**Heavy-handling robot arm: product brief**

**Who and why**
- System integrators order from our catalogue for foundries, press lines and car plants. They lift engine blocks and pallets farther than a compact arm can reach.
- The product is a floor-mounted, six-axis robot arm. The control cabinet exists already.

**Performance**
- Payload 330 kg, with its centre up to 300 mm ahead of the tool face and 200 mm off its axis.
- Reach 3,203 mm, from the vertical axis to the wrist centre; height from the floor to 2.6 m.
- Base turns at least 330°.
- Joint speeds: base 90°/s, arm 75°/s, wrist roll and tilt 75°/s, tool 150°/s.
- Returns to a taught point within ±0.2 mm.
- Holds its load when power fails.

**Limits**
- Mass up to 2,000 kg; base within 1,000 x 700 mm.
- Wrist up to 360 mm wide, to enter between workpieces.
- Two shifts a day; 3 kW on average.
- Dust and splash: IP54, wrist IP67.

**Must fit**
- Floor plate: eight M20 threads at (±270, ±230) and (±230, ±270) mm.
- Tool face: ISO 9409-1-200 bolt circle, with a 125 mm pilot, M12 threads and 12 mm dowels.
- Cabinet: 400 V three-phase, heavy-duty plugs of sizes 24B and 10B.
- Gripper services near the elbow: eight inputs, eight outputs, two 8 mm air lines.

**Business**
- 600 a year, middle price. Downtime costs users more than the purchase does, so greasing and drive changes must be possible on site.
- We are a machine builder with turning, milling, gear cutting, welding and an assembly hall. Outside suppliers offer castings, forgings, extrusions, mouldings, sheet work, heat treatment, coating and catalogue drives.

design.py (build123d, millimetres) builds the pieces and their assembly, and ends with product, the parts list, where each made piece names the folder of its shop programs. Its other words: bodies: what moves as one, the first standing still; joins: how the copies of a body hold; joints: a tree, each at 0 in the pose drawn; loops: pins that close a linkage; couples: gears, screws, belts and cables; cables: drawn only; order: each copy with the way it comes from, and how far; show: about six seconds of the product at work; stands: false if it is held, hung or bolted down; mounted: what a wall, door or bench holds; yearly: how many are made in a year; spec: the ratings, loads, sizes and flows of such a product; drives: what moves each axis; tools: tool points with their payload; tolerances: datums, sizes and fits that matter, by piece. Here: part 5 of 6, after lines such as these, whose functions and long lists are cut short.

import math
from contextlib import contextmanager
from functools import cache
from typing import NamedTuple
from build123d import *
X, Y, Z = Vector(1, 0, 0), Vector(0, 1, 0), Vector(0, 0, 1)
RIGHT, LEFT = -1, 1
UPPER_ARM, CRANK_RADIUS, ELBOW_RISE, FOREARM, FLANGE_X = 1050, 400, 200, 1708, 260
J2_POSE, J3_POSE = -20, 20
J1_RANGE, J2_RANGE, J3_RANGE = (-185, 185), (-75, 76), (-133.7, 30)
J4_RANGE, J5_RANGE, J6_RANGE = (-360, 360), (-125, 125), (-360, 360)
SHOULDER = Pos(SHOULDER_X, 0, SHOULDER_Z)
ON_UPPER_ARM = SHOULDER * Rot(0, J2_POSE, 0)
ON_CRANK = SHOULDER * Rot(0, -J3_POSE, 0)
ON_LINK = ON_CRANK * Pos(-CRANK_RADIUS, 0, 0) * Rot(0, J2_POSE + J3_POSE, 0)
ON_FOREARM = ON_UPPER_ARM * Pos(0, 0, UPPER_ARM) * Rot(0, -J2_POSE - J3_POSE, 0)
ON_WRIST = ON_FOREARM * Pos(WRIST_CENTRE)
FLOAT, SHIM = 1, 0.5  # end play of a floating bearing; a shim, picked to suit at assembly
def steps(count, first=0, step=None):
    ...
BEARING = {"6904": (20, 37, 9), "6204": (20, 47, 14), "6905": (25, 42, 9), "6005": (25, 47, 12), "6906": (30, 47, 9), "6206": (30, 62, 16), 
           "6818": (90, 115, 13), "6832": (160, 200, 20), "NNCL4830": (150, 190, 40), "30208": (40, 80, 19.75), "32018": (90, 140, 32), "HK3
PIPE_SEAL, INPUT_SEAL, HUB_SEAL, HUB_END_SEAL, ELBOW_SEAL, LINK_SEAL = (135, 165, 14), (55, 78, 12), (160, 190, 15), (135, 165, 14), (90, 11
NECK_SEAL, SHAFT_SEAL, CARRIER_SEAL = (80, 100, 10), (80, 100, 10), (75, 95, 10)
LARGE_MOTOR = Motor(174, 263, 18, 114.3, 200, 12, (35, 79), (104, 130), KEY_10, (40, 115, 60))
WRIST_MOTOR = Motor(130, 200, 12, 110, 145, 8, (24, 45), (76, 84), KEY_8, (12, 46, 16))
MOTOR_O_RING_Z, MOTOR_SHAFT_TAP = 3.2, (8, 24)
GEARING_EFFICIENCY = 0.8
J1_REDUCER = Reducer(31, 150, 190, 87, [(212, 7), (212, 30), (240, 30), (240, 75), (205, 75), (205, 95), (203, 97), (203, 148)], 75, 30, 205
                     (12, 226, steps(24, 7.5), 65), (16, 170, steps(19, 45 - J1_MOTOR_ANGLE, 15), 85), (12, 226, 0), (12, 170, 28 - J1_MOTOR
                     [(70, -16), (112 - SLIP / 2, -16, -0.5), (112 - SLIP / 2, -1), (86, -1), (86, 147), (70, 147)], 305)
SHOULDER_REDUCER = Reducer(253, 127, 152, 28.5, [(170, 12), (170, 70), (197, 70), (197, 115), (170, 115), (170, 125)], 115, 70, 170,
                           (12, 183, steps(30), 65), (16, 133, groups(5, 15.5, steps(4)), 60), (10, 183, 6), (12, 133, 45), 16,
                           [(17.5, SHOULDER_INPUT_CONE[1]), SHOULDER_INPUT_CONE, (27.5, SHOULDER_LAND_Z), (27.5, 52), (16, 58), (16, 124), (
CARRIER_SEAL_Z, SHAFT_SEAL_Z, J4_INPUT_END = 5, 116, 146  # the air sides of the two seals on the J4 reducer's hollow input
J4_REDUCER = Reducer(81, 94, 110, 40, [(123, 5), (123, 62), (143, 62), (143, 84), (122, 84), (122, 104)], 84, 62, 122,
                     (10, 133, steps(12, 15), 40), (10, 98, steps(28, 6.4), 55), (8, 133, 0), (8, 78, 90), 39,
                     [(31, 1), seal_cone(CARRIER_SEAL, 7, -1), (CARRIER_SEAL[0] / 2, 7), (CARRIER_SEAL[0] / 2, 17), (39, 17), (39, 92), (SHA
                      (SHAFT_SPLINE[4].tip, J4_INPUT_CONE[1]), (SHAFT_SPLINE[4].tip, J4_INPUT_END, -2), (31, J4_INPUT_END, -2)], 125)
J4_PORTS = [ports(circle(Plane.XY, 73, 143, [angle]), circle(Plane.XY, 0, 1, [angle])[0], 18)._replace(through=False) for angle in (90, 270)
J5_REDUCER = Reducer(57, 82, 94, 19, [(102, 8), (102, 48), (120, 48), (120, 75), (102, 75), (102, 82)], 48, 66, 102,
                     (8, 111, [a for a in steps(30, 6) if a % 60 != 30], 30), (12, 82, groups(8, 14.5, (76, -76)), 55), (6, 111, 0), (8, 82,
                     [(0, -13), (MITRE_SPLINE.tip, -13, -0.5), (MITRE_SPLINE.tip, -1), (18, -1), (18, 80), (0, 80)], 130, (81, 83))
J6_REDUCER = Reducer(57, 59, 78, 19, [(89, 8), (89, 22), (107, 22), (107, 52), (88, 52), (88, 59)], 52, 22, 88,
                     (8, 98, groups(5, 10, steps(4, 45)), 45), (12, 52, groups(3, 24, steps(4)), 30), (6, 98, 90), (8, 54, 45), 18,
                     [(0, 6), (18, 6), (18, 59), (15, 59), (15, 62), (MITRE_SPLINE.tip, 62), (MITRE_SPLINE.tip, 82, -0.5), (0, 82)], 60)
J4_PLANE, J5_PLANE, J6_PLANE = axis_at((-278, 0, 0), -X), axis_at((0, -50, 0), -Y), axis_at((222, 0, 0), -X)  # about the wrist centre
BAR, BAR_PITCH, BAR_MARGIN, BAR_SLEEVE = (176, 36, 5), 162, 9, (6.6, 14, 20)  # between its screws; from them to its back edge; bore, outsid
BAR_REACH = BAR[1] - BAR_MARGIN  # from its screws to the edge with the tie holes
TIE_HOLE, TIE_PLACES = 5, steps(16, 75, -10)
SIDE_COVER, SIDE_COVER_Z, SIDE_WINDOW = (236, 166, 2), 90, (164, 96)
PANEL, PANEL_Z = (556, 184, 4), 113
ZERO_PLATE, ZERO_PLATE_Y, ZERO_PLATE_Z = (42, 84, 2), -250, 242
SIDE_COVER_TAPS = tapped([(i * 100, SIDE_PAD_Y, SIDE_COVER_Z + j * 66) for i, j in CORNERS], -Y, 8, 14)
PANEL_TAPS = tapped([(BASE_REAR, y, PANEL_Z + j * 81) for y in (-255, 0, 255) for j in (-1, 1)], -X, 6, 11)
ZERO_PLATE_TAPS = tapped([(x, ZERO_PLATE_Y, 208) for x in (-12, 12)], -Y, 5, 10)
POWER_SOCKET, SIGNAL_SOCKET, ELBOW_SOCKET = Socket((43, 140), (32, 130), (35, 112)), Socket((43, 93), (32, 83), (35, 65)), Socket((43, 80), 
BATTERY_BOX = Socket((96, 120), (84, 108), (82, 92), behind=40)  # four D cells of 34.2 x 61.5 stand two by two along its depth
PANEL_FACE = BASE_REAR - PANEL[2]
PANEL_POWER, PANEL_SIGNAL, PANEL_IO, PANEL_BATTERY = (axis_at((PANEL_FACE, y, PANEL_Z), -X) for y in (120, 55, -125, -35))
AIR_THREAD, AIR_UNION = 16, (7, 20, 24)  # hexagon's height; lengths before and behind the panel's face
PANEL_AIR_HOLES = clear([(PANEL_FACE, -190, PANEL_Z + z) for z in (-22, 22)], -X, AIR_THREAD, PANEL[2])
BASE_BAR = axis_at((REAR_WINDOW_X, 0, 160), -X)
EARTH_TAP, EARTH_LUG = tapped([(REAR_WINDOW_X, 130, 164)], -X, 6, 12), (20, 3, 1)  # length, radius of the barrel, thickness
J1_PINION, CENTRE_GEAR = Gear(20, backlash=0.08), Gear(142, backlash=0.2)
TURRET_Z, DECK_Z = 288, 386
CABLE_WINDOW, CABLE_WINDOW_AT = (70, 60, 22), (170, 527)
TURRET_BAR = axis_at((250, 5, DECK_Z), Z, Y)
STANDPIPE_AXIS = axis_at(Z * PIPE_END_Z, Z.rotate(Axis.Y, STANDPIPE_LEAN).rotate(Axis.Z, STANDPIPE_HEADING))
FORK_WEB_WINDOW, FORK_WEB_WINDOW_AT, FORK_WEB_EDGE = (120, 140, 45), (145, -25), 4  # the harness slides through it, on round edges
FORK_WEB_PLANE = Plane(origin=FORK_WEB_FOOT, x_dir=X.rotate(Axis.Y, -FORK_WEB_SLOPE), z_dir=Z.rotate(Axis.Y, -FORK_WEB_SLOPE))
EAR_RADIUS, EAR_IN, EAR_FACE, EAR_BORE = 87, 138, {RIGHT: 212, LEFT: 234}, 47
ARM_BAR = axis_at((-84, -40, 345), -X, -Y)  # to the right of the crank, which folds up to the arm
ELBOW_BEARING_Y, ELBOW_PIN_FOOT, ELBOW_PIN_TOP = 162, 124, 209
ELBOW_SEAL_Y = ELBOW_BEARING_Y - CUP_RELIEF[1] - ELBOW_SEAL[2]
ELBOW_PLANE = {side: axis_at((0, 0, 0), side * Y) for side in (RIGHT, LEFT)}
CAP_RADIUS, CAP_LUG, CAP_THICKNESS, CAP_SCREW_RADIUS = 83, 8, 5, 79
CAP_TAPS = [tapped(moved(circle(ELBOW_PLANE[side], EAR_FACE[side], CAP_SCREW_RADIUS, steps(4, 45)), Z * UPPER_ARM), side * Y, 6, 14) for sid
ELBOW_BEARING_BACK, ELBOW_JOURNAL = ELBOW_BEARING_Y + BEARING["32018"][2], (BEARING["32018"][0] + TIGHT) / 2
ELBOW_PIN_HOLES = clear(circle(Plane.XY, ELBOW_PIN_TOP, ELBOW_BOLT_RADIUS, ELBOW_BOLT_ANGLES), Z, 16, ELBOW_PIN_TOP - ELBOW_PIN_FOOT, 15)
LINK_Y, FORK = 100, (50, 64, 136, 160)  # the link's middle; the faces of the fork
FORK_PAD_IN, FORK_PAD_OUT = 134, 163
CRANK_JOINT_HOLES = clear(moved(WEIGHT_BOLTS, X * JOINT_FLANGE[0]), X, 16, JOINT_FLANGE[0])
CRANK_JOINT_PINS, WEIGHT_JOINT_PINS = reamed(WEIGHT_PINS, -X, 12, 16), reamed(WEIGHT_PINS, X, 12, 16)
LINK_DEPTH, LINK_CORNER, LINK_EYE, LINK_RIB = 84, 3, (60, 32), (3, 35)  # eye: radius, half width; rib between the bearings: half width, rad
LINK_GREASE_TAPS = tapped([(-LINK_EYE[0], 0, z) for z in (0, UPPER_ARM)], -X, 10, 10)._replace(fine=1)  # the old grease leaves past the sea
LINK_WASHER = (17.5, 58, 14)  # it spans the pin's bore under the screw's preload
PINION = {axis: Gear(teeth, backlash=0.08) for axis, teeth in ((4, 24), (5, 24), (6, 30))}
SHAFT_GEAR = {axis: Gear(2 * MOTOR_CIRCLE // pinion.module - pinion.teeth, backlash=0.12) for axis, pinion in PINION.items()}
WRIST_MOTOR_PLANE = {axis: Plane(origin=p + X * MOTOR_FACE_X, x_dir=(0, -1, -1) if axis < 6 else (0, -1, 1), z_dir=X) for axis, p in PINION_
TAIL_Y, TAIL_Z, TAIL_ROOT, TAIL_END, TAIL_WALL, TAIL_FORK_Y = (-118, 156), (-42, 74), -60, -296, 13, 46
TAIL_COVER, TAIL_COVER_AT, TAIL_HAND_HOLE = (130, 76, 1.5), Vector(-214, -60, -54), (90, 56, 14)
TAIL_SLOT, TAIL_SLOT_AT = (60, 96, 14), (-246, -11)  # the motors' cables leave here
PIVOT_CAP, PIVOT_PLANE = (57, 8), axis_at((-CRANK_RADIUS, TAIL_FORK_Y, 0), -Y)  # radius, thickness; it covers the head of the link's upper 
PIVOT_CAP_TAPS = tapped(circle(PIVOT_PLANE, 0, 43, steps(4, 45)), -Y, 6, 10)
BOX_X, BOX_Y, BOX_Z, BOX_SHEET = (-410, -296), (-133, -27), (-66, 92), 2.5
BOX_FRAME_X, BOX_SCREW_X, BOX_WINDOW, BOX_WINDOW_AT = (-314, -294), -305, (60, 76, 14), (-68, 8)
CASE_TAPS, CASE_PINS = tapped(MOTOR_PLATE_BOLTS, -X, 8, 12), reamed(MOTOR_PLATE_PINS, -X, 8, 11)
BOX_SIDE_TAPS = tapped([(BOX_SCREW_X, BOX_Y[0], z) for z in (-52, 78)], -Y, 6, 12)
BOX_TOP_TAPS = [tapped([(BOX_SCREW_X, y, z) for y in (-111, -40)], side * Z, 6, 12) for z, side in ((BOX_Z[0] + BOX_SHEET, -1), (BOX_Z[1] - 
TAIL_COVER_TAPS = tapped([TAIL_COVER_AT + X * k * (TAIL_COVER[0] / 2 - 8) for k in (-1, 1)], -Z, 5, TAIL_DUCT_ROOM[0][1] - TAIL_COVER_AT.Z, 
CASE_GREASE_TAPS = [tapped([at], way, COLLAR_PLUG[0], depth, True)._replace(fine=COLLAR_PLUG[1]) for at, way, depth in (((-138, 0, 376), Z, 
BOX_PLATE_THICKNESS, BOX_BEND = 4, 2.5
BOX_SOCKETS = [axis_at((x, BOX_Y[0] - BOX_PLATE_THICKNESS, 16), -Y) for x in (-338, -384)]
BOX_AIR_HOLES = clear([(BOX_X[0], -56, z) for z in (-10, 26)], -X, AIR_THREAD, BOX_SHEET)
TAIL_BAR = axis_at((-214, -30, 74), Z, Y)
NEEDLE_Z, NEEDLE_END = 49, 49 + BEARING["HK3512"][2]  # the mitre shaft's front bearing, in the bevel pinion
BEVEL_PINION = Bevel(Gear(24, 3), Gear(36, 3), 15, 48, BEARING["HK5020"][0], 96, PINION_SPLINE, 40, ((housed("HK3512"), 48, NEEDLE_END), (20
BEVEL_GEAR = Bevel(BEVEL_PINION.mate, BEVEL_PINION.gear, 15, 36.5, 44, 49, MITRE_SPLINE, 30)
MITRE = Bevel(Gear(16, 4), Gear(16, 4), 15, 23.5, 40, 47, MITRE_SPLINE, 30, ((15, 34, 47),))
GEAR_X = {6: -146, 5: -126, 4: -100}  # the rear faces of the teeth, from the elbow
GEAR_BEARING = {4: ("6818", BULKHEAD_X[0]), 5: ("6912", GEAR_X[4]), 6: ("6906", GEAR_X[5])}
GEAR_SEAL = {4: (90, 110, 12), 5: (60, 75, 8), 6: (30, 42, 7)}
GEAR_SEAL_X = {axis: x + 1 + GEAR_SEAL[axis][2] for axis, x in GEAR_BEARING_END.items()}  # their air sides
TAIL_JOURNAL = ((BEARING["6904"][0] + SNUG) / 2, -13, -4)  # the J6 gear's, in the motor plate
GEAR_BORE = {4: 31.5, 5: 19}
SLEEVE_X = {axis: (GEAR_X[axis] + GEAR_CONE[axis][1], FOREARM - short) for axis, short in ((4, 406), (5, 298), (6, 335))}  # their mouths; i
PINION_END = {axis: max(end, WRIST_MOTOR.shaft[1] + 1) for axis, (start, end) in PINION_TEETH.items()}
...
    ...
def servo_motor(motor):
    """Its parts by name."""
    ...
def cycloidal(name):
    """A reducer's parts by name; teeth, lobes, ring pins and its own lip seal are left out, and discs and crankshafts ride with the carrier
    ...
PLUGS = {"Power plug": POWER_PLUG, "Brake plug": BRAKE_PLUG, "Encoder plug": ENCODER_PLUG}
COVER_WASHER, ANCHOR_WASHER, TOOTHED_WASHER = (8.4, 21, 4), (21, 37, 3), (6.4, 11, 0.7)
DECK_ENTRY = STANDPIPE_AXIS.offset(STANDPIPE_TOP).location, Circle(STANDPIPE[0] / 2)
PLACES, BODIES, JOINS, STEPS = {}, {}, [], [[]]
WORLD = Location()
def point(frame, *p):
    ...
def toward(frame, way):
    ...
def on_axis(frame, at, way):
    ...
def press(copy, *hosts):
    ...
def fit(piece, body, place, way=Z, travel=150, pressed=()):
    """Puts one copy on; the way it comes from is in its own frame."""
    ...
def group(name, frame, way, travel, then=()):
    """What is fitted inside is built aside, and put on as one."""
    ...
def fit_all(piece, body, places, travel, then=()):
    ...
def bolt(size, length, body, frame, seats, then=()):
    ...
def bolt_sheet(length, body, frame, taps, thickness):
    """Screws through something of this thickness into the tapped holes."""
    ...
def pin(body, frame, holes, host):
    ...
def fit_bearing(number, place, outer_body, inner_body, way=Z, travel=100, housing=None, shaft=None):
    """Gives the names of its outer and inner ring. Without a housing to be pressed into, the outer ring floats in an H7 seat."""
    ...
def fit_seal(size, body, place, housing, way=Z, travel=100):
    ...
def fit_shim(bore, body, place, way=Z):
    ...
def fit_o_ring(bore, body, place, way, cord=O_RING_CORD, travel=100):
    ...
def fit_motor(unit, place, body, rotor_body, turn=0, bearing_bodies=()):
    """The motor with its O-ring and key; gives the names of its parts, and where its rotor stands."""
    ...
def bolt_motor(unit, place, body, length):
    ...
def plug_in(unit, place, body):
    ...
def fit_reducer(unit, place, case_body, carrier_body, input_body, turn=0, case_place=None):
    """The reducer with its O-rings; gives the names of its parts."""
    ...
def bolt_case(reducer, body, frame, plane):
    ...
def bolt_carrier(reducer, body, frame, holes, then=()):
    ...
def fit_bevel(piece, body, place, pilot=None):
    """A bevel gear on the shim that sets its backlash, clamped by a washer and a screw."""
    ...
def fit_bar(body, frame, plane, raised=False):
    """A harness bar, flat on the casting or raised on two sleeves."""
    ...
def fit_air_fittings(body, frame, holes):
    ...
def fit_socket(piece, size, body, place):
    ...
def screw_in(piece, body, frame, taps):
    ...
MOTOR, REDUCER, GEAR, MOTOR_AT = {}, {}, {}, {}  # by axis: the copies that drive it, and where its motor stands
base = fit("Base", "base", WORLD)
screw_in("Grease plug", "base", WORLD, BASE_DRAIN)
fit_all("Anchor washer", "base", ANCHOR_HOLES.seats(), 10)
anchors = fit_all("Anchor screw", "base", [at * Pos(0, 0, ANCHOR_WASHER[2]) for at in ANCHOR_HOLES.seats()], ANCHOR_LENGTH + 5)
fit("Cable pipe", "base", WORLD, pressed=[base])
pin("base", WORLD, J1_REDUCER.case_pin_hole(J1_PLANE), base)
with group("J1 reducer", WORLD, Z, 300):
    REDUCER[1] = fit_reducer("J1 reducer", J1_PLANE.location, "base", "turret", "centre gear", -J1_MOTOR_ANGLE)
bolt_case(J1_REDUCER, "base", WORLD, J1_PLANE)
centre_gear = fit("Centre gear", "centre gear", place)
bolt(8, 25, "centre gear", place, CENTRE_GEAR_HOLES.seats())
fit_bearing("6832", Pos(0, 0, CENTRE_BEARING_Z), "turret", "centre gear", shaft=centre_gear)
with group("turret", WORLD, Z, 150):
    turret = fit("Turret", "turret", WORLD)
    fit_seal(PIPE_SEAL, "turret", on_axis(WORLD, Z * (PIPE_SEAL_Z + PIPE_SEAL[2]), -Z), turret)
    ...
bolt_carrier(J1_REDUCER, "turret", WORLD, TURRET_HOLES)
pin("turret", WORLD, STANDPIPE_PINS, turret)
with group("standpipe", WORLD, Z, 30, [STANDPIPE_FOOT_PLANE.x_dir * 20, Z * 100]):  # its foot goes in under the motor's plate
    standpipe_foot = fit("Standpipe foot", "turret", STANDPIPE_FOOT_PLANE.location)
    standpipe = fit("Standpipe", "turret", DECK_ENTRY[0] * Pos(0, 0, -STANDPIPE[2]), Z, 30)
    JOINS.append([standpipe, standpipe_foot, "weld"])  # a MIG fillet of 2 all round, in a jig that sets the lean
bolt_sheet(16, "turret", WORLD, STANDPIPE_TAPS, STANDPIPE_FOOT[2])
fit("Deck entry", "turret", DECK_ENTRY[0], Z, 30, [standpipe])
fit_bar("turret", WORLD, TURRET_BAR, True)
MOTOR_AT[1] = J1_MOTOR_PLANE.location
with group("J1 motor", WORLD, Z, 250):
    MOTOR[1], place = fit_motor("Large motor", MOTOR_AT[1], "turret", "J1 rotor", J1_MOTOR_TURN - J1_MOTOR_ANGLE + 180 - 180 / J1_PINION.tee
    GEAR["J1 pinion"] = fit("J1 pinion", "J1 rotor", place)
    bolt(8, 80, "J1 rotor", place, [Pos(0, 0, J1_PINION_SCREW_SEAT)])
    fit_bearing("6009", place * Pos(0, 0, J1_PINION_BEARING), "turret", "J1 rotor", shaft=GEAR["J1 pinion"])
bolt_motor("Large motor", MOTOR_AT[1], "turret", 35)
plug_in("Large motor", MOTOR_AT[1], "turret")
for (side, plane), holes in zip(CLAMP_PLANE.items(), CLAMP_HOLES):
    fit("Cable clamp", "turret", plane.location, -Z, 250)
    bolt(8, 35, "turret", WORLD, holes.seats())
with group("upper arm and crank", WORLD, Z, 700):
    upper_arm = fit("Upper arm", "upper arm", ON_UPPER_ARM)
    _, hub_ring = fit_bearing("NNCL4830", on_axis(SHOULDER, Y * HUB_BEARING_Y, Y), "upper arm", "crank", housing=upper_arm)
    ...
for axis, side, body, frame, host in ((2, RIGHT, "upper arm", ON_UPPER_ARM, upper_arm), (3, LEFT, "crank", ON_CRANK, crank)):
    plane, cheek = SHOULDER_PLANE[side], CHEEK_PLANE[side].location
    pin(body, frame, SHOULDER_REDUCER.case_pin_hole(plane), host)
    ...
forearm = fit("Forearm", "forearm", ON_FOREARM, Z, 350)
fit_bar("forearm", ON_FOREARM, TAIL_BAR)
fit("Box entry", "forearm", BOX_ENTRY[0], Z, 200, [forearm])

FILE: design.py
for side, taps in zip((RIGHT, LEFT), CAP_TAPS):
    ear = ON_UPPER_ARM * Pos(0, 0, UPPER_ARM) * ELBOW_PLANE[side].location
    fit_seal(ELBOW_SEAL, "upper arm", ear * Pos(0, 0, ELBOW_SEAL_Y), upper_arm)
    with group("right elbow pin" if side == RIGHT else "left elbow pin", ear, Z, 150):
        elbow_pin = fit("Elbow pin", "forearm", ear, pressed=[forearm])
        fit_shim(BEARING["32018"][0], "forearm", ear * Pos(0, 0, ELBOW_BEARING_BACK), -Z)
        fit_bearing("32018", ear * Pos(0, 0, ELBOW_BEARING_Y), "upper arm", "forearm", -Z, shaft=elbow_pin)  # the load stays along the upper arm, so the cup needs no press fit
    bolt(16, 90, "forearm", ear, ELBOW_PIN_HOLES.seats())
    fit("Elbow cap", "upper arm", ear * Pos(0, 0, EAR_FACE[side]), Z, 20)
    bolt_sheet(16, "upper arm", ON_UPPER_ARM, taps, CAP_THICKNESS)
eyes, cones = {"crank": ON_LINK * Pos(0, LINK_Y, 0), "forearm": ON_LINK * Pos(0, LINK_Y, UPPER_ARM)}, {"crank": [], "forearm": []}
with group("link", ON_LINK, Z, 1250):
    link = fit("Link", "link", eyes["crank"])
    screw_in("Grease plug", "link", eyes["crank"], LINK_GREASE_TAPS)
    for body, eye in eyes.items():
        for side in (RIGHT, LEFT):
            if side == LEFT:
                fit("Cone spacer", body, on_axis(eye, Y * 0, Y), Z, 50)
            cones[body].append(fit_bearing("30208", on_axis(eye, side * Y * LINK_RIB[0], side * Y), "link", body, housing=link)[1])
            fit_seal(LINK_SEAL, "link", on_axis(eye, side * Y * LINK_EYE[1], -side * Y), link, -Z)
        fit("Link spacer", body, on_axis(eye, Y * 0, Y), Z, 30)
for (body, eye), fork in zip(eyes.items(), (crank, forearm)):
    fit("Link pin", body, on_axis(eye, Y * 0, Y), -Z, 120, [*cones[body], fork])
    place = on_axis(eye, Y * (FORK_PAD_OUT - LINK_Y), Y)
    fit("Link washer", body, place, Z, 20)
    bolt(16, 45, body, place, [Pos(0, 0, LINK_WASHER[2])])
fit("Pivot cap", "forearm", ON_FOREARM * PIVOT_PLANE.location, Z, 30)
bolt_sheet(16, "forearm", ON_FOREARM, PIVOT_CAP_TAPS, PIVOT_CAP[1])
pin("crank", ON_CRANK, CRANK_JOINT_PINS, crank)
fit("Counterweight", "crank", ON_CRANK, -X, 100)
bolt(16, 55, "crank", ON_CRANK, CRANK_JOINT_HOLES.seats(), [toward(ON_CRANK, 300 * Z), -700 * Y])
with group("connector box", ON_FOREARM, -X, 200):
    JOINS.append([fit("Connector box", "forearm", ON_FOREARM), fit("Box end", "forearm", ON_FOREARM * BOX_END_PLANE.location, Z, 20), "weld"])
    fit_air_fittings("forearm", ON_FOREARM, BOX_AIR_HOLES)
for taps in BOX_TOP_TAPS:
    bolt_sheet(12, "forearm", ON_FOREARM, taps, BOX_SHEET)

# ---------------------------------------------------------------- wrist drive: three nested shafts, as one bundle from the rear
along = on_axis(ON_FOREARM, Z * ELBOW_RISE, X)
# The J5 motor also turns with J4, and the J6 motor with J4 and J5: each rotor turns in both its bearings by the sum.
ROTOR_BEARINGS = {4: (), 5: ("J5 front bearing",), 6: ("J6 front bearing", "J6 rear bearing")}


def fit_gears(axis, outer_body):
    """A shaft's gear with its bearing pressed on, and the smaller gears nested in it; gives the bearing's outer ring."""
    (number, x), body, place = GEAR_BEARING[axis], f"J{axis} shaft", along * Pos(0, 0, GEAR_X[axis])
    gear = GEAR[f"J{axis} gear"] = fit(f"J{axis} gear", body, place)
    if axis in GEAR_BORE:
        fit_seal(GEAR_SEAL[axis + 1], body, on_axis(along, Z * GEAR_SEAL_X[axis + 1], -Z), gear)
        with group(f"J{axis + 1} gear and bearing", along, -Z, 120):
            press(fit_gears(axis + 1, body), gear)  # by a split plate behind the outer ring
    else:
        fit_bearing("6904", place * Pos(0, 0, TAIL_JOURNAL[1]), "forearm", body, -Z, shaft=gear)
    return fit_bearing(number, along * Pos(0, 0, x), outer_body, body, shaft=gear)[0]


fit_seal(GEAR_SEAL[4], "forearm", on_axis(along, Z * GEAR_SEAL_X[4], -Z), forearm, Z, 150)
with group("drive shafts", along, -Z, 1600):
    fit_gears(4, "forearm")
    for axis in (6, 5, 4):
        body = f"J{axis} shaft"
        with group(f"J{axis} drive shaft", along, Z, 1550):
            tube = fit(body, body, along)
            sleeves = [fit(f"J{axis} spline sleeve", body, on_axis(along, Z * x, way), -Z, 30) for x, way in zip(SLEEVE_X[axis], (Z, -Z))]
        JOINS += [[sleeve, tube, "weld"] for sleeve in sleeves] + [[sleeves[0], GEAR[f"J{axis} gear"], "glue"]]  # retaining compound
pin("forearm", ON_FOREARM, CASE_PINS, forearm)
fit("Motor plate", "forearm", ON_FOREARM, -X, 40)
bolt(8, 20, "forearm", ON_FOREARM, MOTOR_PLATE_HOLES.seats())
for taps in CASE_GREASE_TAPS:
    screw_in("Collar plug", "forearm", ON_FOREARM, taps)
pin("forearm", ON_WRIST, J4_REDUCER.case_pin_hole(J4_PLANE), forearm)

# ---------------------------------------------------------------- the wrist is built, shimmed and sealed on the bench; its spigot pilots it onto the three sleeves' greased splines
forward, backward = on_axis(ON_WRIST, X * 0, X), on_axis(ON_WRIST, X * 0, -X)
across = {"first cross shaft": on_axis(ON_WRIST, X * 0, Y), "idler": on_axis(ON_WRIST, X * CROSS_X / 2, Y), "second cross shaft": on_axis(ON_WRIST, X * CROSS_X, Y)}

with group("wrist", ON_WRIST, X, 400):
    # J4: neck, the cartridge with the two input shafts, reducer
    neck = fit("Neck", "neck", ON_WRIST)
    fit_seal(NECK_SEAL, "neck", on_axis(ON_WRIST, Y * NECK_HEAD[-1][1], -Y), neck, -Z)
    with group("cartridge", backward, Z, 300):
        cartridge = fit("Cartridge", "neck", backward)
        fit_o_ring(o_ring_bore(CARTRIDGE_RADIUS), "neck", backward * Pos(0, 0, CARTRIDGE_O_RING_Z), -Z, travel=200)
        fit_seal(WRIST_SEAL[5], "neck", on_axis(backward, Z * WRIST_SEAL_Z[5], -Z), cartridge, -Z)
        fit_bearing("HK5020", backward * Pos(0, 0, CARTRIDGE_NEEDLE_Z), "neck", "J5 shaft", -Z, housing=cartridge)
        with group("pinion shaft", backward, Z, 250):
            pinion_shaft = fit("Pinion shaft", "J5 shaft", backward)
            fit_shim(BEVEL_PINION.shaft, "J5 shaft", backward * Pos(0, 0, BEVEL_PINION.back - SHIM), -Z)
            fit_bearing("6911", backward * Pos(0, 0, INPUT_BEARING[5][1]), "neck", "J5 shaft", shaft=pinion_shaft)
            fit("Snap ring 55", "J5 shaft", backward * Pos(0, 0, INPUT_CLIP_Z[5]), Z, 60)
            _, ring = fit_bearing("6905", backward * Pos(0, 0, INPUT_BEARING[6][1]), "J5 shaft", "J6 shaft", housing=pinion_shaft)
            fit("Circlip 42", "J5 shaft", backward * Pos(0, 0, INPUT_CLIP_Z[6]), Z, 20)
        fit("Circlip 80", "neck", backward * Pos(0, 0, INPUT_CLIP_Z[5]), Z, 60)
        GEAR["bevel pinion"] = fit("Bevel pinion", "J5 shaft", backward, -Z, 80, [pinion_shaft])
        fit_bearing("HK3512", backward * Pos(0, 0, NEEDLE_Z), "J5 shaft", "needle cage", -Z, housing=GEAR["bevel pinion"])
        mitre_shaft = fit("Mitre shaft", "J6 shaft", backward, -Z, 350, [ring])
        fit("Snap ring 25", "J6 shaft", backward * Pos(0, 0, INPUT_CLIP_Z[6]), Z, 60)
        fit_seal(WRIST_SEAL[6], "J5 shaft", on_axis(backward, Z * WRIST_SEAL_Z[6], -Z), pinion_shaft, -Z)
        GEAR["shaft mitre"] = fit_bevel("Mitre gear", "J6 shaft", backward, mitre_shaft)
    bolt(CARTRIDGE_TAPS.d, 30, "neck", backward, CARTRIDGE_HOLES.seats())
    pin("neck", ON_WRIST, J4_REDUCER.carrier_pin_hole(J4_PLANE), neck)
    with group("J4 reducer", backward, Z, 200):
        place = ON_WRIST * J4_PLANE.location
        REDUCER[4] = fit_reducer("J4 reducer", place, "forearm", "neck", "J4 shaft")
        fit_seal(CARRIER_SEAL, "neck", place * Pos(0, 0, CARRIER_SEAL_Z), REDUCER[4]["carrier"], -Z)
        with group("seal plate", place, Z, 80):
            plate = fit("Seal plate", "forearm", place)
            fit_seal(SHAFT_SEAL, "forearm", on_axis(place, Z * SHAFT_SEAL_Z, -Z), plate)
            fit_o_ring(o_ring_bore(J4_REDUCER.bore), "forearm", place * Pos(0, 0, SEAL_PLATE_O_RING_Z), -Z)
        bolt(SEAL_PLATE_TAPS.d, 30, "forearm", place, SEAL_PLATE_HOLES.seats())
        for taps in J4_PORTS:
            screw_in("Grease plug", "forearm", place, taps)
    for side in (-1, 1):
        bolt_carrier(J4_REDUCER, "neck", ON_WRIST, NECK_HOLES._replace(spots=[p for p in NECK_HOLES.spots if p.Z * side > 0]), [toward(ON_WRIST, side * 300 * Z)])
    for side in (-1, 1):
        JOINS.append([fit("Neck plate", "neck", on_axis(ON_WRIST, (NECK_PLATE_X, 0, side * NECK_PLATE_Z), side * Z), Z, 10), neck, "glue"])

    # J5: tilting housing, reducer, round cover
    housing = fit("Tilting housing", "wrist", ON_WRIST, X, 300)
    pin("neck", ON_WRIST, J5_REDUCER.carrier_pin_hole(J5_PLANE), neck)
    pin("wrist", ON_WRIST, J5_REDUCER.case_pin_hole(J5_PLANE), housing)
    with group("J5 reducer", ON_WRIST, -Y, 120):
        place = ON_WRIST * J5_PLANE.location
        REDUCER[5] = fit_reducer("J5 reducer", place, "wrist", "neck", "J5 input")
        fit_o_ring(o_ring_bore(J5_REDUCER.spigot), "wrist", place * Pos(0, 0, COVER_O_RING_Z), Z)
        GEAR["bevel gear"] = fit_bevel("Bevel gear", "J5 input", on_axis(ON_WRIST, Y * 0, -Y))
    bolt_case(J5_REDUCER, "wrist", ON_WRIST, J5_PLANE)
    bolt_carrier(J5_REDUCER, "neck", ON_WRIST, NECK_J5_HOLES)
    place = on_axis(ON_WRIST, Y * 0, -Y)
    fit("Round cover", "wrist", place, Z, 40)
    fit_all("Cover washer", "wrist", [place * at for at in ROUND_COVER_HOLES.seats()], 30)
    bolt(8, 70, "wrist", place, [at * Pos(0, 0, COVER_WASHER[2]) for at in ROUND_COVER_HOLES.seats()])
    screw_in("Grease plug", "wrist", place, ROUND_COVER_TAP)

    # J6: the gear case with its cross shafts, idler and cover, then reducer and flange
    pin("wrist", ON_WRIST, HOUSING_CASE_PINS, housing)
    with group("gear case", ON_WRIST, Y, 80):
        gear_case = fit("Gear case", "wrist", ON_WRIST)
        fit("Seal ring", "wrist", across["first cross shaft"], -Z, 30, [gear_case])
        fit_o_ring(BOSS_O_RING[0], "wrist", across["second cross shaft"] * Pos(0, 0, (BOSS_GROOVE.start + BOSS_GROOVE.end) / 2), -Z, BOSS_O_RING[1])
        for body in ("first cross shaft", "second cross shaft"):
            _, ring = fit_bearing("6206", across[body] * Pos(0, 0, MITRE.back), "wrist", body, -Z, housing=gear_case)
            GEAR[body] = fit("Cross shaft", body, across[body], Z, 100, [ring])
            GEAR[body + " mitre"] = fit_bevel("Mitre gear", body, across[body], GEAR[body])
    bolt(8, 55, "wrist", ON_WRIST, GEAR_CASE_HOLES.seats())
    with group("idler and bearings", across["idler"], Z, 60):
        GEAR["idler"] = fit("Idler gear", "idler", across["idler"])
        for y, way in ((GEAR_CASE_FLOOR - BEARING["6204"][2], -Z), (IDLER_BEARING_Y, Z)):
            fit_bearing("6204", across["idler"] * Pos(0, 0, y), "wrist", "idler", way, shaft=GEAR["idler"])
    for body in ("first cross shaft", "second cross shaft"):
        fit_bearing("6005", across[body] * Pos(0, 0, GEAR_CASE_Y[1]), "wrist", body, shaft=GEAR[body])
    pin("wrist", ON_WRIST, GEAR_CASE_TOP_PINS, gear_case)
    fit("Gear cover", "wrist", ON_WRIST, Y, 40)
    bolt(6, 25, "wrist", ON_WRIST, GEAR_COVER_HOLES.seats())
    screw_in("Grease nipple", "wrist", ON_WRIST, GEAR_COVER_TAP)
    pin("wrist", ON_WRIST, J6_REDUCER.case_pin_hole(J6_PLANE), housing)
    with group("J6 reducer", ON_WRIST, X, 100):
        REDUCER[6] = fit_reducer("J6 reducer", ON_WRIST * J6_PLANE.location, "wrist", "flange", "J6 input")
        GEAR["input mitre"] = fit_bevel("Mitre gear", "J6 input", forward * Pos(0, 0, CROSS_X), REDUCER[6]["input gear"])
    bolt_case(J6_REDUCER, "wrist", ON_WRIST, J6_PLANE)
    with group("flange", ON_WRIST, X, 40):
        flange = fit("Tool flange", "flange", forward)
        pin("flange", forward, J6_REDUCER.carrier_pin_hole(FLANGE_PLANE), flange)
    bolt_carrier(J6_REDUCER, "flange", forward, FLANGE_HOLES)
    screw_in("Grease plug", "flange", forward, FLANGE_GREASE_TAP)
for side in (-1, 1):
    bolt(J4_REDUCER.case_bolts[0], J4_REDUCER.case_bolts[3], "forearm", ON_WRIST, [at for at in J4_REDUCER.case_seats(J4_PLANE) if at.position.Z * side > 0], [toward(ON_WRIST, side * 300 * Z)])

# ---------------------------------------------------------------- the wrist's motors come last, so that the shafts turn freely while their splines meet
for axis, plane in WRIST_MOTOR_PLANE.items():
    MOTOR_AT[axis], body = ON_FOREARM * plane.location, f"J{axis} rotor"
    with group(f"J{axis} motor", ON_FOREARM, -X, 150):
        MOTOR[axis], place = fit_motor("Wrist motor", MOTOR_AT[axis], "forearm", body, 45 + 180 / PINION[axis].teeth, ROTOR_BEARINGS[axis])
        GEAR[f"J{axis} pinion"] = fit(f"J{axis} pinion", body, place, Z, 60)
        fit("Pinion washer", body, place * Pos(0, 0, PINION_END[axis]), Z, 10)
        bolt(MOTOR_SHAFT_TAP[0], PINION_SCREW[axis], body, place, [Pos(0, 0, PINION_END[axis] + PINION_WASHER[2])])
    bolt_motor("Wrist motor", MOTOR_AT[axis], "forearm", 25)

# ---------------------------------------------------------------- connectors and covers
for axis in (2, 3):
    plug_in("Large motor", MOTOR_AT[axis], "turret")
for axis in (4, 5, 6):
    plug_in("Wrist motor", MOTOR_AT[axis], "forearm")
fit_bar("base", WORLD, BASE_BAR)
EARTH_AT = EARTH_TAP.seats()[0] * Pos(0, 0, TOOTHED_WASHER[2])
fit("Toothed washer", "base", EARTH_TAP.seats()[0], Z, 120)  # it bites through the paint
fit("Earth lug", "base", EARTH_AT, Z, 120)
bolt_sheet(10, "base", WORLD, EARTH_TAP, TOOTHED_WASHER[2] + EARTH_LUG[2])
with group("connector panel", WORLD, -X, 30):
    fit("Connector panel", "base", PANEL_PLANE.location)
    fit_air_fittings("base", WORLD, PANEL_AIR_HOLES)
bolt_sheet(12, "base", WORLD, PANEL_TAPS, PANEL[2])
for piece, body, frame, plane, taps, length, thickness in (
        ("Connector plate", "forearm", ON_FOREARM, BOX_PLATE_PLANE, BOX_SIDE_TAPS, 12, BOX_PLATE_THICKNESS), ("Tail cover", "forearm", ON_FOREARM, TAIL_COVER_PLANE, TAIL_COVER_TAPS, 10, TAIL_COVER[2]),
        ("Side cover", "base", WORLD, SIDE_COVER_PLANE, SIDE_COVER_TAPS, 12, SIDE_COVER[2]), ("Zero plate", "base", WORLD, ZERO_PLANE, ZERO_PLATE_TAPS, 10, ZERO_PLATE[2])):
    fit(piece, body, frame * plane.location, Z, 30)
    bolt_sheet(length, body, frame, taps, thickness)
for at in BOX_SOCKETS:
    fit_socket("Elbow socket", ELBOW_SOCKET, "forearm", ON_FOREARM * at.location)
for piece, (size, at) in zip(("Power socket", "Signal socket", "Signal socket", "Battery box"), PANEL_SOCKETS):
    fit_socket(piece, size, "base", at.location)


# ================================================================ joints and drives
def hinge(name, on, moves, frame, way, limits=None, pose=0, **more):
    limit = {"range": [round(v - pose, 1) for v in limits]} if limits else {}
    return {"name": name, "type": "hinge", "on": on, "moves": moves, "at": point(frame, 0, 0, 0), "axis": toward(frame, way), **limit, **more}


def mesh(follows, drive, ratio, follower, driver, **more):
    return {"follows": follows, "drive": drive, "ratio": ratio, "between": [follower, driver], **more}


def reduce(follows, axis, sign, output):
    return mesh(follows, f"J{axis}", sign * REDUCER_RATIO[axis], REDUCER[axis]["input gear"], REDUCER[axis][output], unit=True)


REDUCER_RATIO = {1: J1_REDUCER.ratio, 2: SHOULDER_REDUCER.ratio, 3: SHOULDER_REDUCER.ratio, 4: J4_REDUCER.ratio, 5: J5_REDUCER.ratio, 6: J6_REDUCER.ratio}
J1_STAGE, BEVEL_STAGE = CENTRE_GEAR.teeth / J1_PINION.teeth, BEVEL_GEAR.gear.teeth / BEVEL_PINION.gear.teeth
WRIST_STAGE = {axis: gear.teeth / PINION[axis].teeth for axis, gear in SHAFT_GEAR.items()}
FIRST_STAGES = {1: J1_STAGE, 2: 1, 3: 1, 4: WRIST_STAGE[4], 5: WRIST_STAGE[5] * BEVEL_STAGE, 6: WRIST_STAGE[6]}
SPEED = {1: 100, 2: 85, 3: 85, 4: 90, 5: 85, 6: 165}
JOINTS = [
    hinge("J1", "base", "turret", WORLD, Z, J1_RANGE),
    # The controller keeps J2 + J3 within 65 degrees either way, so each reaches its ends only while the other moves; "after" names the other's angle at the middle of the range
    hinge("J2", "turret", "upper arm", SHOULDER, Y, J2_RANGE, J2_POSE, after={"J3": -J3_POSE}),
    hinge("J3", "turret", "crank", SHOULDER, -Y, J3_RANGE, J3_POSE, after={"J2": 52 - J2_POSE}),
    hinge("elbow", "upper arm", "forearm", ON_FOREARM, -Y), hinge("link pivot", "crank", "link", eyes["crank"], Y),
    hinge("J4", "forearm", "neck", ON_WRIST, X, J4_RANGE), hinge("J5", "neck", "wrist", ON_WRIST, -Y, J5_RANGE), hinge("J6", "wrist", "flange", ON_WRIST, X, J6_RANGE),
    hinge("centre gear", "turret", "centre gear", WORLD, Z),
    *[hinge(f"J{axis} rotor", "turret", f"J{axis} rotor", MOTOR_AT[axis], Z) for axis in (1, 2, 3)],
    *[hinge(body, on, body, MOTOR_AT[axis], Z) for axis, rings in ROTOR_BEARINGS.items() for on, body in zip(("forearm", *rings), (*rings, f"J{axis} rotor"))],
    hinge("J4 shaft", "forearm", "J4 shaft", ON_WRIST, X), hinge("J5 shaft", "neck", "J5 shaft", ON_WRIST, X),
    hinge("needle cage", "neck", "needle cage", ON_WRIST, X), hinge("J6 shaft", "needle cage", "J6 shaft", ON_WRIST, X),
    hinge("J5 input", "neck", "J5 input", ON_WRIST, -Y), hinge("J6 input", "wrist", "J6 input", ON_WRIST, X),
    *[hinge(body, "wrist", body, place, Z) for body, place in across.items()]]
COUPLES = [
    reduce("centre gear", 1, -1, "carrier"), mesh("J1 rotor", "centre gear", J1_STAGE, GEAR["J1 pinion"], centre_gear),
    reduce("J2 rotor", 2, 1, "case"), reduce("J3 rotor", 3, 1, "case"),
    reduce("J4 shaft", 4, 1, "carrier"), reduce("J5 input", 5, 1, "case"), reduce("J6 input", 6, 1, "carrier"),
    mesh("J5 shaft", "J5 input", BEVEL_STAGE, GEAR["bevel pinion"], GEAR["bevel gear"]),
    mesh("second cross shaft", "J6 input", -1, GEAR["second cross shaft mitre"], GEAR["input mitre"]),
    mesh("idler", "second cross shaft", -1, GEAR["idler"], GEAR["second cross shaft"]),
    mesh("first cross shaft", "idler", -1, GEAR["first cross shaft"], GEAR["idler"]),
    *[mesh(follows, drive, ratio, GEAR["shaft mitre"], GEAR["first cross shaft mitre"]) for follows, drive, ratio in (("J6 shaft", "first cross shaft", 1), ("needle cage", "J5", -1))],
    *[mesh(follows, drive, -WRIST_STAGE[axis], GEAR[f"J{axis} pinion"], GEAR[f"J{axis} gear"])
      for axis, rings in ROTOR_BEARINGS.items() for follows, drive in ((f"J{axis} rotor", f"J{axis} shaft"), *zip(rings, ("J4", "needle cage")))]]
DRIVES = []
for axis, parts in MOTOR.items():
    rated, peak, _ = (round(torque * REDUCER_RATIO[axis] * FIRST_STAGES[axis] * GEARING_EFFICIENCY) for torque in (LARGE_MOTOR if axis < 4 else WRIST_MOTOR).torque)
    DRIVES.append({"joint": f"J{axis}", "by": [parts["stator"], parts["rotor"]], "rated": rated, "peak": peak, "speed": SPEED[axis], "brake": True, **({"with": f"J{axis - 1}"} if axis > 4 else {})})


# ================================================================ harness
# It is tied to a bar on each link that it passes, and to a clamp on each cheek; the ties and their rubber sleeves are left out
# The cables and air tubes through J1 are of PUR, made for robots and rated for a twist of 360 degrees a metre either way
# Nothing ties them between the base's bar and the deck entry; they hang greased in a loose braided sleeve, which is left out
POWER_CABLE, ENCODER_CABLE, BRAKE_LEAD, SIGNAL_CABLE, AIR_TUBE, EARTH_LEAD, BATTERY_LEAD = {"Large motor": 15, "Wrist motor": 11}, 6, 4, 9, 8, 4, 3  # power cores of 4 and 1.5 mm2
ON_BAR = BAR[2] + 5  # from a bar's underside to the cables that lie on it
SHOULDER_LOOP = [(400, 440), (480, 515), (410, 590), (265, 640), (205, 770)]  # (x, z), the slack that J2 takes up at its forward end
ELBOW_LOOP = [(35, 510), (110, 605), (85, 705)]  # (x, z) in the upper arm, under its web: the slack that the elbow takes up as the forearm's tail rises
ARM_LANES = steps(10, -75, 11)  # y up the arm, of the ten that go to the elbow
BUNDLE = [(-22, 4), (-20, -10), (19, -9), (15, -22), (19, 9), (15, 22),  # (x, y) about the standpipe's axis: power and encoder of J1 to J3,
          (3, 0), (-10, -1), (3, 14), (-10, 9), (-10, 20), (3, 26),  # those of J4 to J6,
          (3, -24), (-10, -21), (3, -12), (-10, -10)]  # the signal cables and air tubes

BASE_BEND, TURRET_BEND = 70, 60  # radii, under the cable pipe and over the deck
SHOULDER_ARCH = (40, 76)  # where a shoulder motor's cables come down: behind their place in the cheek's window, and beside the standpipe's top
UNDER_CRANK_Z = 455  # J3's cables cross to the left cheek at this height


def cable(d, *legs, finish="black rubber"):
    """Each leg is a body, its frame and points on it; a point's fourth entry is its direction, else that runs between its neighbours."""
    spots = [(body, Vector(point(frame, *p[:3])), p[3:] and Vector(toward(frame, p[3]))) for body, frame, points in legs for p in points]
    runs = [(b[1] - a[1]).normalized() for a, b in zip(spots, spots[1:])]
    ways = [(way or before + after).normalized() for (_, _, way), before, after in zip(spots, runs[:1] + runs, runs + runs[-1:])]
    return {"d": d, "finish": finish, "through": [[body, [round(v, 2) for v in at], [round(v, 4) for v in way]] for (body, at, _), way in zip(spots, ways)]}


def motor_end(axis, socket, arriving=True):
    """Where a cable enters the power (0), brake (1) or encoder (2) plug."""
    (plane, _), (d, height, elbow, _) = motor_sockets(LARGE_MOTOR if axis < 4 else WRIST_MOTOR)[socket], list(PLUGS.values())[socket]
    *at, way = (elbow, 0, height - 0.45 * d, X) if elbow else (0, 0, height, Z)
    return "turret" if axis < 4 else "forearm", MOTOR_AT[axis] * plane.location, [(*at, -way if arriving else way)]


def through_base(start):
    """From the back of the panel under the bar, along the tunnel, and up pipe and standpipe, where it twists."""
    k = PANEL_ENDS.index(start)
    (x, y), tied = BUNDLE[k], BASE_BAR.from_local_coords((TIE_PLACES[k], BAR_REACH + 8, BAR[2] / 2))
    foot = STANDPIPE_AXIS.from_local_coords((x, y, -x))
    return [("base", WORLD, [(*start, X), tuple(tied), (*(foot - (X + Z) * BASE_BEND), X), (*foot, STANDPIPE_AXIS.z_dir)]), ("turret", DECK_ENTRY[0], [(x, y, 0, Z)])]


def over_arch(start, x, y):
    """Out of the deck entry and over half a circle, until it points down at x, y."""
    top = (DECK_ENTRY[0] * Pos(*BUNDLE[PANEL_ENDS.index(start)])).position
    half = (Vector(x, y, top.Z) - top) / 2
    return [*through_base(start), ("turret", WORLD, [(*(top + half + Z * half.length), half), (x, y, top.Z, -Z)])]


def panel_pin(socket, y, z, size=SIGNAL_SOCKET):
    return socket.from_local_coords((y, z, -size.behind))


def up_the_arm(start, lane):
    """A loop under the shoulder and one inside the upper arm, then through its web and under the guard into the forearm's tail."""
    y, tie_x, tie_z = ARM_LANES[lane], TURRET_BAR.origin.X - BAR_REACH / 2, DECK_Z + BAR_SLEEVE[2] + ON_BAR + 1
    return [*over_arch(start, tie_x - TURRET_BEND, y - 12), ("turret", WORLD, [(tie_x - TURRET_BEND, y + 12, tie_z + TURRET_BEND, -Z), (tie_x, y + 12, tie_z, X), *[(x, y, z) for x, z in SHOULDER_LOOP]]),
            ("upper arm", ON_UPPER_ARM, [(ARM_BAR.origin.X - ON_BAR - 1, y - 24, ARM_BAR.origin.Z + BAR_REACH / 2, Z), (-62, y - 14, 452), *[(x, y, z) for x, z in ELBOW_LOOP],
                                         tuple(FORK_WEB_PLANE.from_local_coords((FORK_WEB_WINDOW_AT[0], y))), (20, y, 890, Z)]), ("forearm", ON_FOREARM, [(-120, y, 5, -X)])]


def to_wrist_motor(start, lane, points):
    y = ARM_LANES[lane]
    return [*up_the_arm(start, lane), ("forearm", ON_FOREARM, [(-190, y, 5, -X), (TAIL_SLOT_AT[0], y, TAIL_BAR.origin.Z, Z), *points])]


def to_box(start, lane, points):
    y = ARM_LANES[lane] + BOX_WINDOW_AT[0] - sum(ARM_LANES[:4]) / 4
    return [*up_the_arm(start, lane), ("forearm", ON_FOREARM, [*[(x, y, BOX_WINDOW_AT[1], -X) for x in (TAIL_END + TAIL_WALL, BOX_FRAME_X[0])], *points])]


def to_shoulder_motor(start, side, x, points):
    down = x - SHOULDER_ARCH[0], DECK_ENTRY[0].position.Y + side * SHOULDER_ARCH[1]
    under_crank = [(*down, UNDER_CRANK_Z + TURRET_BEND, -Z), (down[0], down[1] + TURRET_BEND, UNDER_CRANK_Z, Y)]
    drop = under_crank if side == LEFT else [(*down, CABLE_WINDOW_AT[1] + 100, -Z)]
    window = [(x, side * 225, CABLE_WINDOW_AT[1], side * Y), (x, side * 280, CABLE_WINDOW_AT[1], side * Y)]
    return [*over_arch(start, *down), ("turret", WORLD, drop + window + [(px, side * py, pz) for px, py, pz in points])]


power, signal = ({axis: panel_pin(socket, 0, z) for axis, z in zip((1, 2, 3, 4, 5, 6), pitch)} for socket, pitch in ((PANEL_POWER, (44, 28, 12, -2, -14, -26)), (PANEL_SIGNAL, steps(6, 20, -8))))
user = [panel_pin(PANEL_IO, 0, z) for z in (10, -10)] + [p + X * AIR_UNION[2] for p in PANEL_AIR_HOLES.spots]  # two signal cables, two air tubes
PANEL_ENDS = [end for pair in zip(power.values(), signal.values()) for end in pair] + user
POWER_WAYS = {1: [*over_arch(power[1], -110, 2), ("turret", WORLD, [(-110, 2, 660, -Z), (-170, -8, 605)])],
              2: to_shoulder_motor(power[2], RIGHT, 178, [(250, 360, 585), (430, 440, 700)]), 3: to_shoulder_motor(power[3], LEFT, 178, [(250, 360, 585), (430, 440, 700)]),
              4: to_wrist_motor(power[4], 5, [(-244, -118, 114), (-240, -176, 175), (-250, -178, 245)]),
              5: to_wrist_motor(power[5], 7, [(-252, -100, 114), (-253, -176, 165), (-238, -184, 280), (-245, -110, 350)]),
              6: to_wrist_motor(power[6], 8, [(-244, 75, 114), (-240, 172, 160), (-250, 178, 245)])}
ENCODER_WAYS = {1: [*through_base(signal[1]), ("turret", WORLD, [(-50, -48, 765, -X), (-130, -20, 769), (-190, -6, 769, -X), (-214, -30, 769, -Y)])],
                2: to_shoulder_motor(signal[2], RIGHT, 160, [(245, 370, 575), (430, 480, 680), (468, 580, 684)]), 3: to_shoulder_motor(signal[3], LEFT, 160, [(245, 370, 575), (430, 480, 680), (468, 580, 684)]),
                4: to_wrist_motor(signal[4], 4, [(-260, -122, 116), (-290, -175, 175), (-365, -182, 255)]),
                5: to_wrist_motor(signal[5], 6, [(-262, -108, 116), (-268, -177, 170), (-272, -186, 292), (-365, -110, 376)]),
                6: to_wrist_motor(signal[6], 9, [(-258, 85, 114), (-290, 172, 160), (-365, 182, 255)])}
CABLES = []
for axis in MOTOR:
    CABLES += [cable(POWER_CABLE["Large motor" if axis < 4 else "Wrist motor"], *POWER_WAYS[axis], motor_end(axis, 0)),
               cable(ENCODER_CABLE, *ENCODER_WAYS[axis], motor_end(axis, 2)), cable(BRAKE_LEAD, motor_end(axis, 0, False), motor_end(axis, 1))]
for lane, start, socket in zip((0, 1), user, BOX_SOCKETS):
    CABLES.append(cable(SIGNAL_CABLE, *to_box(start, lane, [(*panel_pin(socket, -10, 0), -Y)])))
for lane, start, end in zip((2, 3), user[2:], BOX_AIR_HOLES.spots):
    CABLES.append(cable(AIR_TUBE, *to_box(start, lane, [(*(end + X * AIR_UNION[2]), -X)]), finish="black plastic"))
CABLES += [cable(BATTERY_LEAD, ("base", WORLD, [(*panel_pin(PANEL_BATTERY, 20, -30, BATTERY_BOX), X), (PANEL_FACE + 64, 15, PANEL_Z + 38), (*panel_pin(PANEL_SIGNAL, -10, -22), -X)])),
           cable(EARTH_LEAD, ("base", WORLD, [(*panel_pin(PANEL_POWER, 10, -44), X), (PANEL_FACE + 60, 160, PANEL_Z + 30)]), ("base", EARTH_AT, [(EARTH_LUG[0] + 25, 0, 22), (EARTH_LUG[0], 0, EARTH_LUG[1] + 0.2, -X)]), finish="green plastic")]


def placed(name, piece):
    return [place * piece for place in PLACES[name]]


if __name__ == "__main__":
    assembly = Compound(children=[
        *placed("Base", make_base()),  # Base
        *placed("Cable pipe", make_cable_pipe()),  # Cable pipe
        *placed("Centre gear", make_centre_gear()),  # Centre gear
        *placed("Turret", make_turret()),  # Turret
        *placed("Standpipe foot", make_standpipe_foot()),  # Standpipe foot
        *placed("Standpipe", make_standpipe()),  # Standpipe
        *placed("Harness bar", make_harness_bar()),  # Harness bar
        *placed("J1 pinion", make_j1_pinion()),  # J1 pinion
        *placed("Cable clamp", make_cable_clamp()),  # Cable clamp
        *placed("Lug pad", make_lug_pad()),  # Lug pad
        *placed("Upper arm", make_upper_arm()),  # Upper arm
        *placed("Crank", make_crank()),  # Crank
        *placed("Cable guard", make_cable_guard()),  # Cable guard
        *placed("Shoulder plate", make_shoulder_plate()),  # Shoulder plate
        *placed("Forearm", make_forearm()),  # Forearm
        *placed("Elbow pin", make_elbow_pin()),  # Elbow pin
        *placed("Elbow cap", make_elbow_cap()),  # Elbow cap
        *placed("Pivot cap", make_pivot_cap()),  # Pivot cap
        *placed("Link", make_link()),  # Link
        *placed("Cone spacer", make_cone_spacer()),  # Cone spacer
        *placed("Link spacer", make_link_spacer()),  # Link spacer
        *placed("Link pin", make_link_pin()),  # Link pin
        *placed("Link washer", make_link_washer()),  # Link washer
        *placed("Counterweight", make_counterweight()),  # Counterweight
        *placed("Connector box", make_connector_box()),  # Connector box
        *placed("Box end", make_box_end()),  # Box end
        *placed("J4 shaft", make_j4_shaft()),  # J4 shaft
        *placed("J4 spline sleeve", make_j4_spline_sleeve()),  # J4 spline sleeve
        *placed("J4 gear", make_j4_gear()),  # J4 gear
        *placed("J5 shaft", make_j5_shaft()),  # J5 shaft
        *placed("J5 spline sleeve", make_j5_spline_sleeve()),  # J5 spline sleeve
        *placed("J5 gear", make_j5_gear()),  # J5 gear
        *placed("J6 shaft", make_j6_shaft()),  # J6 shaft
        *placed("J6 spline sleeve", make_j6_spline_sleeve()),  # J6 spline sleeve
        *placed("J6 gear", make_j6_gear()),  # J6 gear
        *placed("Motor plate", make_motor_plate()),  # Motor plate
        *placed("J4 pinion", make_j4_pinion()),  # J4 pinion
        *placed("J5 pinion", make_j5_pinion()),  # J5 pinion
        *placed("J6 pinion", make_j6_pinion()),  # J6 pinion
        *placed("Seal plate", make_seal_plate()),  # Seal plate
        *placed("Cartridge", make_cartridge()),  # Cartridge
        *placed("Pinion shaft", make_pinion_shaft()),  # Pinion shaft
        *placed("Mitre shaft", make_mitre_shaft()),  # Mitre shaft
        *placed("Neck", make_neck()),  # Neck
        *placed("Neck plate", make_neck_plate()),  # Neck plate
        *placed("Tilting housing", make_tilting_housing()),  # Tilting housing
        *placed("Round cover", make_round_cover()),  # Round cover
        *placed("Cross shaft", make_cross_shaft()),  # Cross shaft
        *placed("Gear case", make_gear_case()),  # Gear case
        *placed("Seal ring", make_seal_ring()),  # Seal ring
        *placed("Idler gear", make_idler_gear()),  # Idler gear
        *placed("Gear cover", make_gear_cover()),  # Gear cover
        *placed("Tool flange", make_tool_flange()),  # Tool flange
        *placed("Connector panel", make_connector_panel()),  # Connector panel
        *placed("Connector plate", make_connector_plate()),  # Connector plate
        *placed("Tail cover", make_tail_cover()),  # Tail cover
        *placed("Side cover", make_side_cover()),  # Side cover
        *placed("Zero plate", make_zero_plate()),  # Zero plate
        *placed("Large motor housing", servo_motor(LARGE_MOTOR)["housing"]),  # Large motor housing
        *placed("Large motor stator", servo_motor(LARGE_MOTOR)["stator"]),  # Large motor stator
        *placed("Large motor rotor", servo_motor(LARGE_MOTOR)["rotor"]),  # Large motor rotor
        *placed("Large motor brake", servo_motor(LARGE_MOTOR)["brake"]),  # Large motor brake
        *placed("Large motor bearing", servo_motor(LARGE_MOTOR)["bearing"]),  # Large motor bearing
        *placed("Large motor encoder board", servo_motor(LARGE_MOTOR)["encoder board"]),  # Large motor encoder board
        *placed("Large motor cap", servo_motor(LARGE_MOTOR)["cap"]),  # Large motor cap
        *placed("Wrist motor housing", servo_motor(WRIST_MOTOR)["housing"]),  # Wrist motor housing
        *placed("Wrist motor stator", servo_motor(WRIST_MOTOR)["stator"]),  # Wrist motor stator
        *placed("Wrist motor rotor", servo_motor(WRIST_MOTOR)["rotor"]),  # Wrist motor rotor
        *placed("Wrist motor brake", servo_motor(WRIST_MOTOR)["brake"]),  # Wrist motor brake
        *placed("Wrist motor bearing", servo_motor(WRIST_MOTOR)["bearing"]),  # Wrist motor bearing
        *placed("Wrist motor encoder board", servo_motor(WRIST_MOTOR)["encoder board"]),  # Wrist motor encoder board
        *placed("Wrist motor cap", servo_motor(WRIST_MOTOR)["cap"]),  # Wrist motor cap
        *placed("J1 reducer case", cycloidal("J1 reducer")["case"]),  # J1 reducer case
        *placed("J1 reducer carrier", cycloidal("J1 reducer")["carrier"]),  # J1 reducer carrier
        *placed("J1 reducer disc", cycloidal("J1 reducer")["disc"]),  # J1 reducer disc
        *placed("J1 reducer crankshaft", cycloidal("J1 reducer")["crankshaft"]),  # J1 reducer crankshaft
        *placed("J1 reducer main bearing", cycloidal("J1 reducer")["main bearing"]),  # J1 reducer main bearing
        *placed("J1 reducer input gear", cycloidal("J1 reducer")["input gear"]),  # J1 reducer input gear
        *placed("Shoulder reducer case", cycloidal("Shoulder reducer")["case"]),  # Shoulder reducer case
        *placed("Shoulder reducer carrier", cycloidal("Shoulder reducer")["carrier"]),  # Shoulder reducer carrier
        *placed("Shoulder reducer disc", cycloidal("Shoulder reducer")["disc"]),  # Shoulder reducer disc
        *placed("Shoulder reducer crankshaft", cycloidal("Shoulder reducer")["crankshaft"]),  # Shoulder reducer crankshaft
        *placed("Shoulder reducer main bearing", cycloidal("Shoulder reducer")["main bearing"]),  # Shoulder reducer main bearing
        *placed("Shoulder reducer input gear", cycloidal("Shoulder reducer")["input gear"]),  # Shoulder reducer input gear
        *placed("J4 reducer case", cycloidal("J4 reducer")["case"]),  # J4 reducer case
        *placed("J4 reducer carrier", cycloidal("J4 reducer")["carrier"]),  # J4 reducer carrier
        *placed("J4 reducer disc", cycloidal("J4 reducer")["disc"]),  # J4 reducer disc
        *placed("J4 reducer crankshaft", cycloidal("J4 reducer")["crankshaft"]),  # J4 reducer crankshaft
        *placed("J4 reducer main bearing", cycloidal("J4 reducer")["main bearing"]),  # J4 reducer main bearing
        *placed("J4 reducer input gear", cycloidal("J4 reducer")["input gear"]),  # J4 reducer input gear
        *placed("J5 reducer case", cycloidal("J5 reducer")["case"]),  # J5 reducer case
        *placed("J5 reducer carrier", cycloidal("J5 reducer")["carrier"]),  # J5 reducer carrier
        *placed("J5 reducer disc", cycloidal("J5 reducer")["disc"]),  # J5 reducer disc
        *placed("J5 reducer crankshaft", cycloidal("J5 reducer")["crankshaft"]),  # J5 reducer crankshaft
        *placed("J5 reducer main bearing", cycloidal("J5 reducer")["main bearing"]),  # J5 reducer main bearing
        *placed("J5 reducer input gear", cycloidal("J5 reducer")["input gear"]),  # J5 reducer input gear
        *placed("J6 reducer case", cycloidal("J6 reducer")["case"]),  # J6 reducer case
        *placed("J6 reducer carrier", cycloidal("J6 reducer")["carrier"]),  # J6 reducer carrier
        *placed("J6 reducer disc", cycloidal("J6 reducer")["disc"]),  # J6 reducer disc
        *placed("J6 reducer crankshaft", cycloidal("J6 reducer")["crankshaft"]),  # J6 reducer crankshaft
        *placed("J6 reducer main bearing", cycloidal("J6 reducer")["main bearing"]),  # J6 reducer main bearing
        *placed("J6 reducer input gear", cycloidal("J6 reducer")["input gear"]),  # J6 reducer input gear
        *placed("Bearing HK3512 outer", bearing("HK3512").outer),  # Bearing HK3512 outer
        *placed("Bearing HK3512 inner", bearing("HK3512").inner),  # Bearing HK3512 inner
        *placed("Bearing HK5020 outer", bearing("HK5020").outer),  # Bearing HK5020 outer
        *placed("Bearing HK5020 inner", bearing("HK5020").inner),  # Bearing HK5020 inner
        *placed("Bearing 6204 outer", bearing("6204").outer),  # Bearing 6204 outer
        *placed("Bearing 6204 inner", bearing("6204").inner),  # Bearing 6204 inner
        *placed("Bearing 6206 outer", bearing("6206").outer),  # Bearing 6206 outer
        *placed("Bearing 6206 inner", bearing("6206").inner),  # Bearing 6206 inner
        *placed("Bearing 6005 outer", bearing("6005").outer),  # Bearing 6005 outer
        *placed("Bearing 6005 inner", bearing("6005").inner),  # Bearing 6005 inner
        *placed("Bearing 6905 outer", bearing("6905").outer),  # Bearing 6905 outer
        *placed("Bearing 6905 inner", bearing("6905").inner),  # Bearing 6905 inner
        *placed("Bearing 6911 outer", bearing("6911").outer),  # Bearing 6911 outer
        *placed("Bearing 6911 inner", bearing("6911").inner),  # Bearing 6911 inner
        *placed("Bearing 6009 outer", bearing("6009").outer),  # Bearing 6009 outer
        *placed("Bearing 6009 inner", bearing("6009").inner),  # Bearing 6009 inner
        *placed("Bearing 6906 outer", bearing("6906").outer),  # Bearing 6906 outer
        *placed("Bearing 6906 inner", bearing("6906").inner),  # Bearing 6906 inner
        *placed("Bearing 6912 outer", bearing("6912").outer),  # Bearing 6912 outer
        *placed("Bearing 6912 inner", bearing("6912").inner),  # Bearing 6912 inner
        *placed("Bearing 6818 outer", bearing("6818").outer),  # Bearing 6818 outer
        *placed("Bearing 6818 inner", bearing("6818").inner),  # Bearing 6818 inner
        *placed("Bearing NNCL4830 outer", bearing("NNCL4830").outer),  # Bearing NNCL4830 outer
        *placed("Bearing NNCL4830 inner", bearing("NNCL4830").inner),  # Bearing NNCL4830 inner
        *placed("Bearing 6832 outer", bearing("6832").outer),  # Bearing 6832 outer
        *placed("Bearing 6832 inner", bearing("6832").inner),  # Bearing 6832 inner
        *placed("Bearing 6904 outer", bearing("6904").outer),  # Bearing 6904 outer
        *placed("Bearing 6904 inner", bearing("6904").inner),  # Bearing 6904 inner
        *placed("Bearing 30208 outer", bearing("30208").outer),  # Bearing 30208 outer
        *placed("Bearing 30208 inner", bearing("30208").inner),  # Bearing 30208 inner
        *placed("Bearing 32018 outer", bearing("32018").outer),  # Bearing 32018 outer
        *placed("Bearing 32018 inner", bearing("32018").inner),  # Bearing 32018 inner
        *placed("Seal 25x42x7", lip_seal(25, 42, 7)),  # Seal 25x42x7
        *placed("Seal 30x42x7", lip_seal(30, 42, 7)),  # Seal 30x42x7
        *placed("Seal 50x80x8", lip_seal(50, 80, 8)),  # Seal 50x80x8
        *placed("Seal 55x70x8", lip_seal(55, 70, 8)),  # Seal 55x70x8
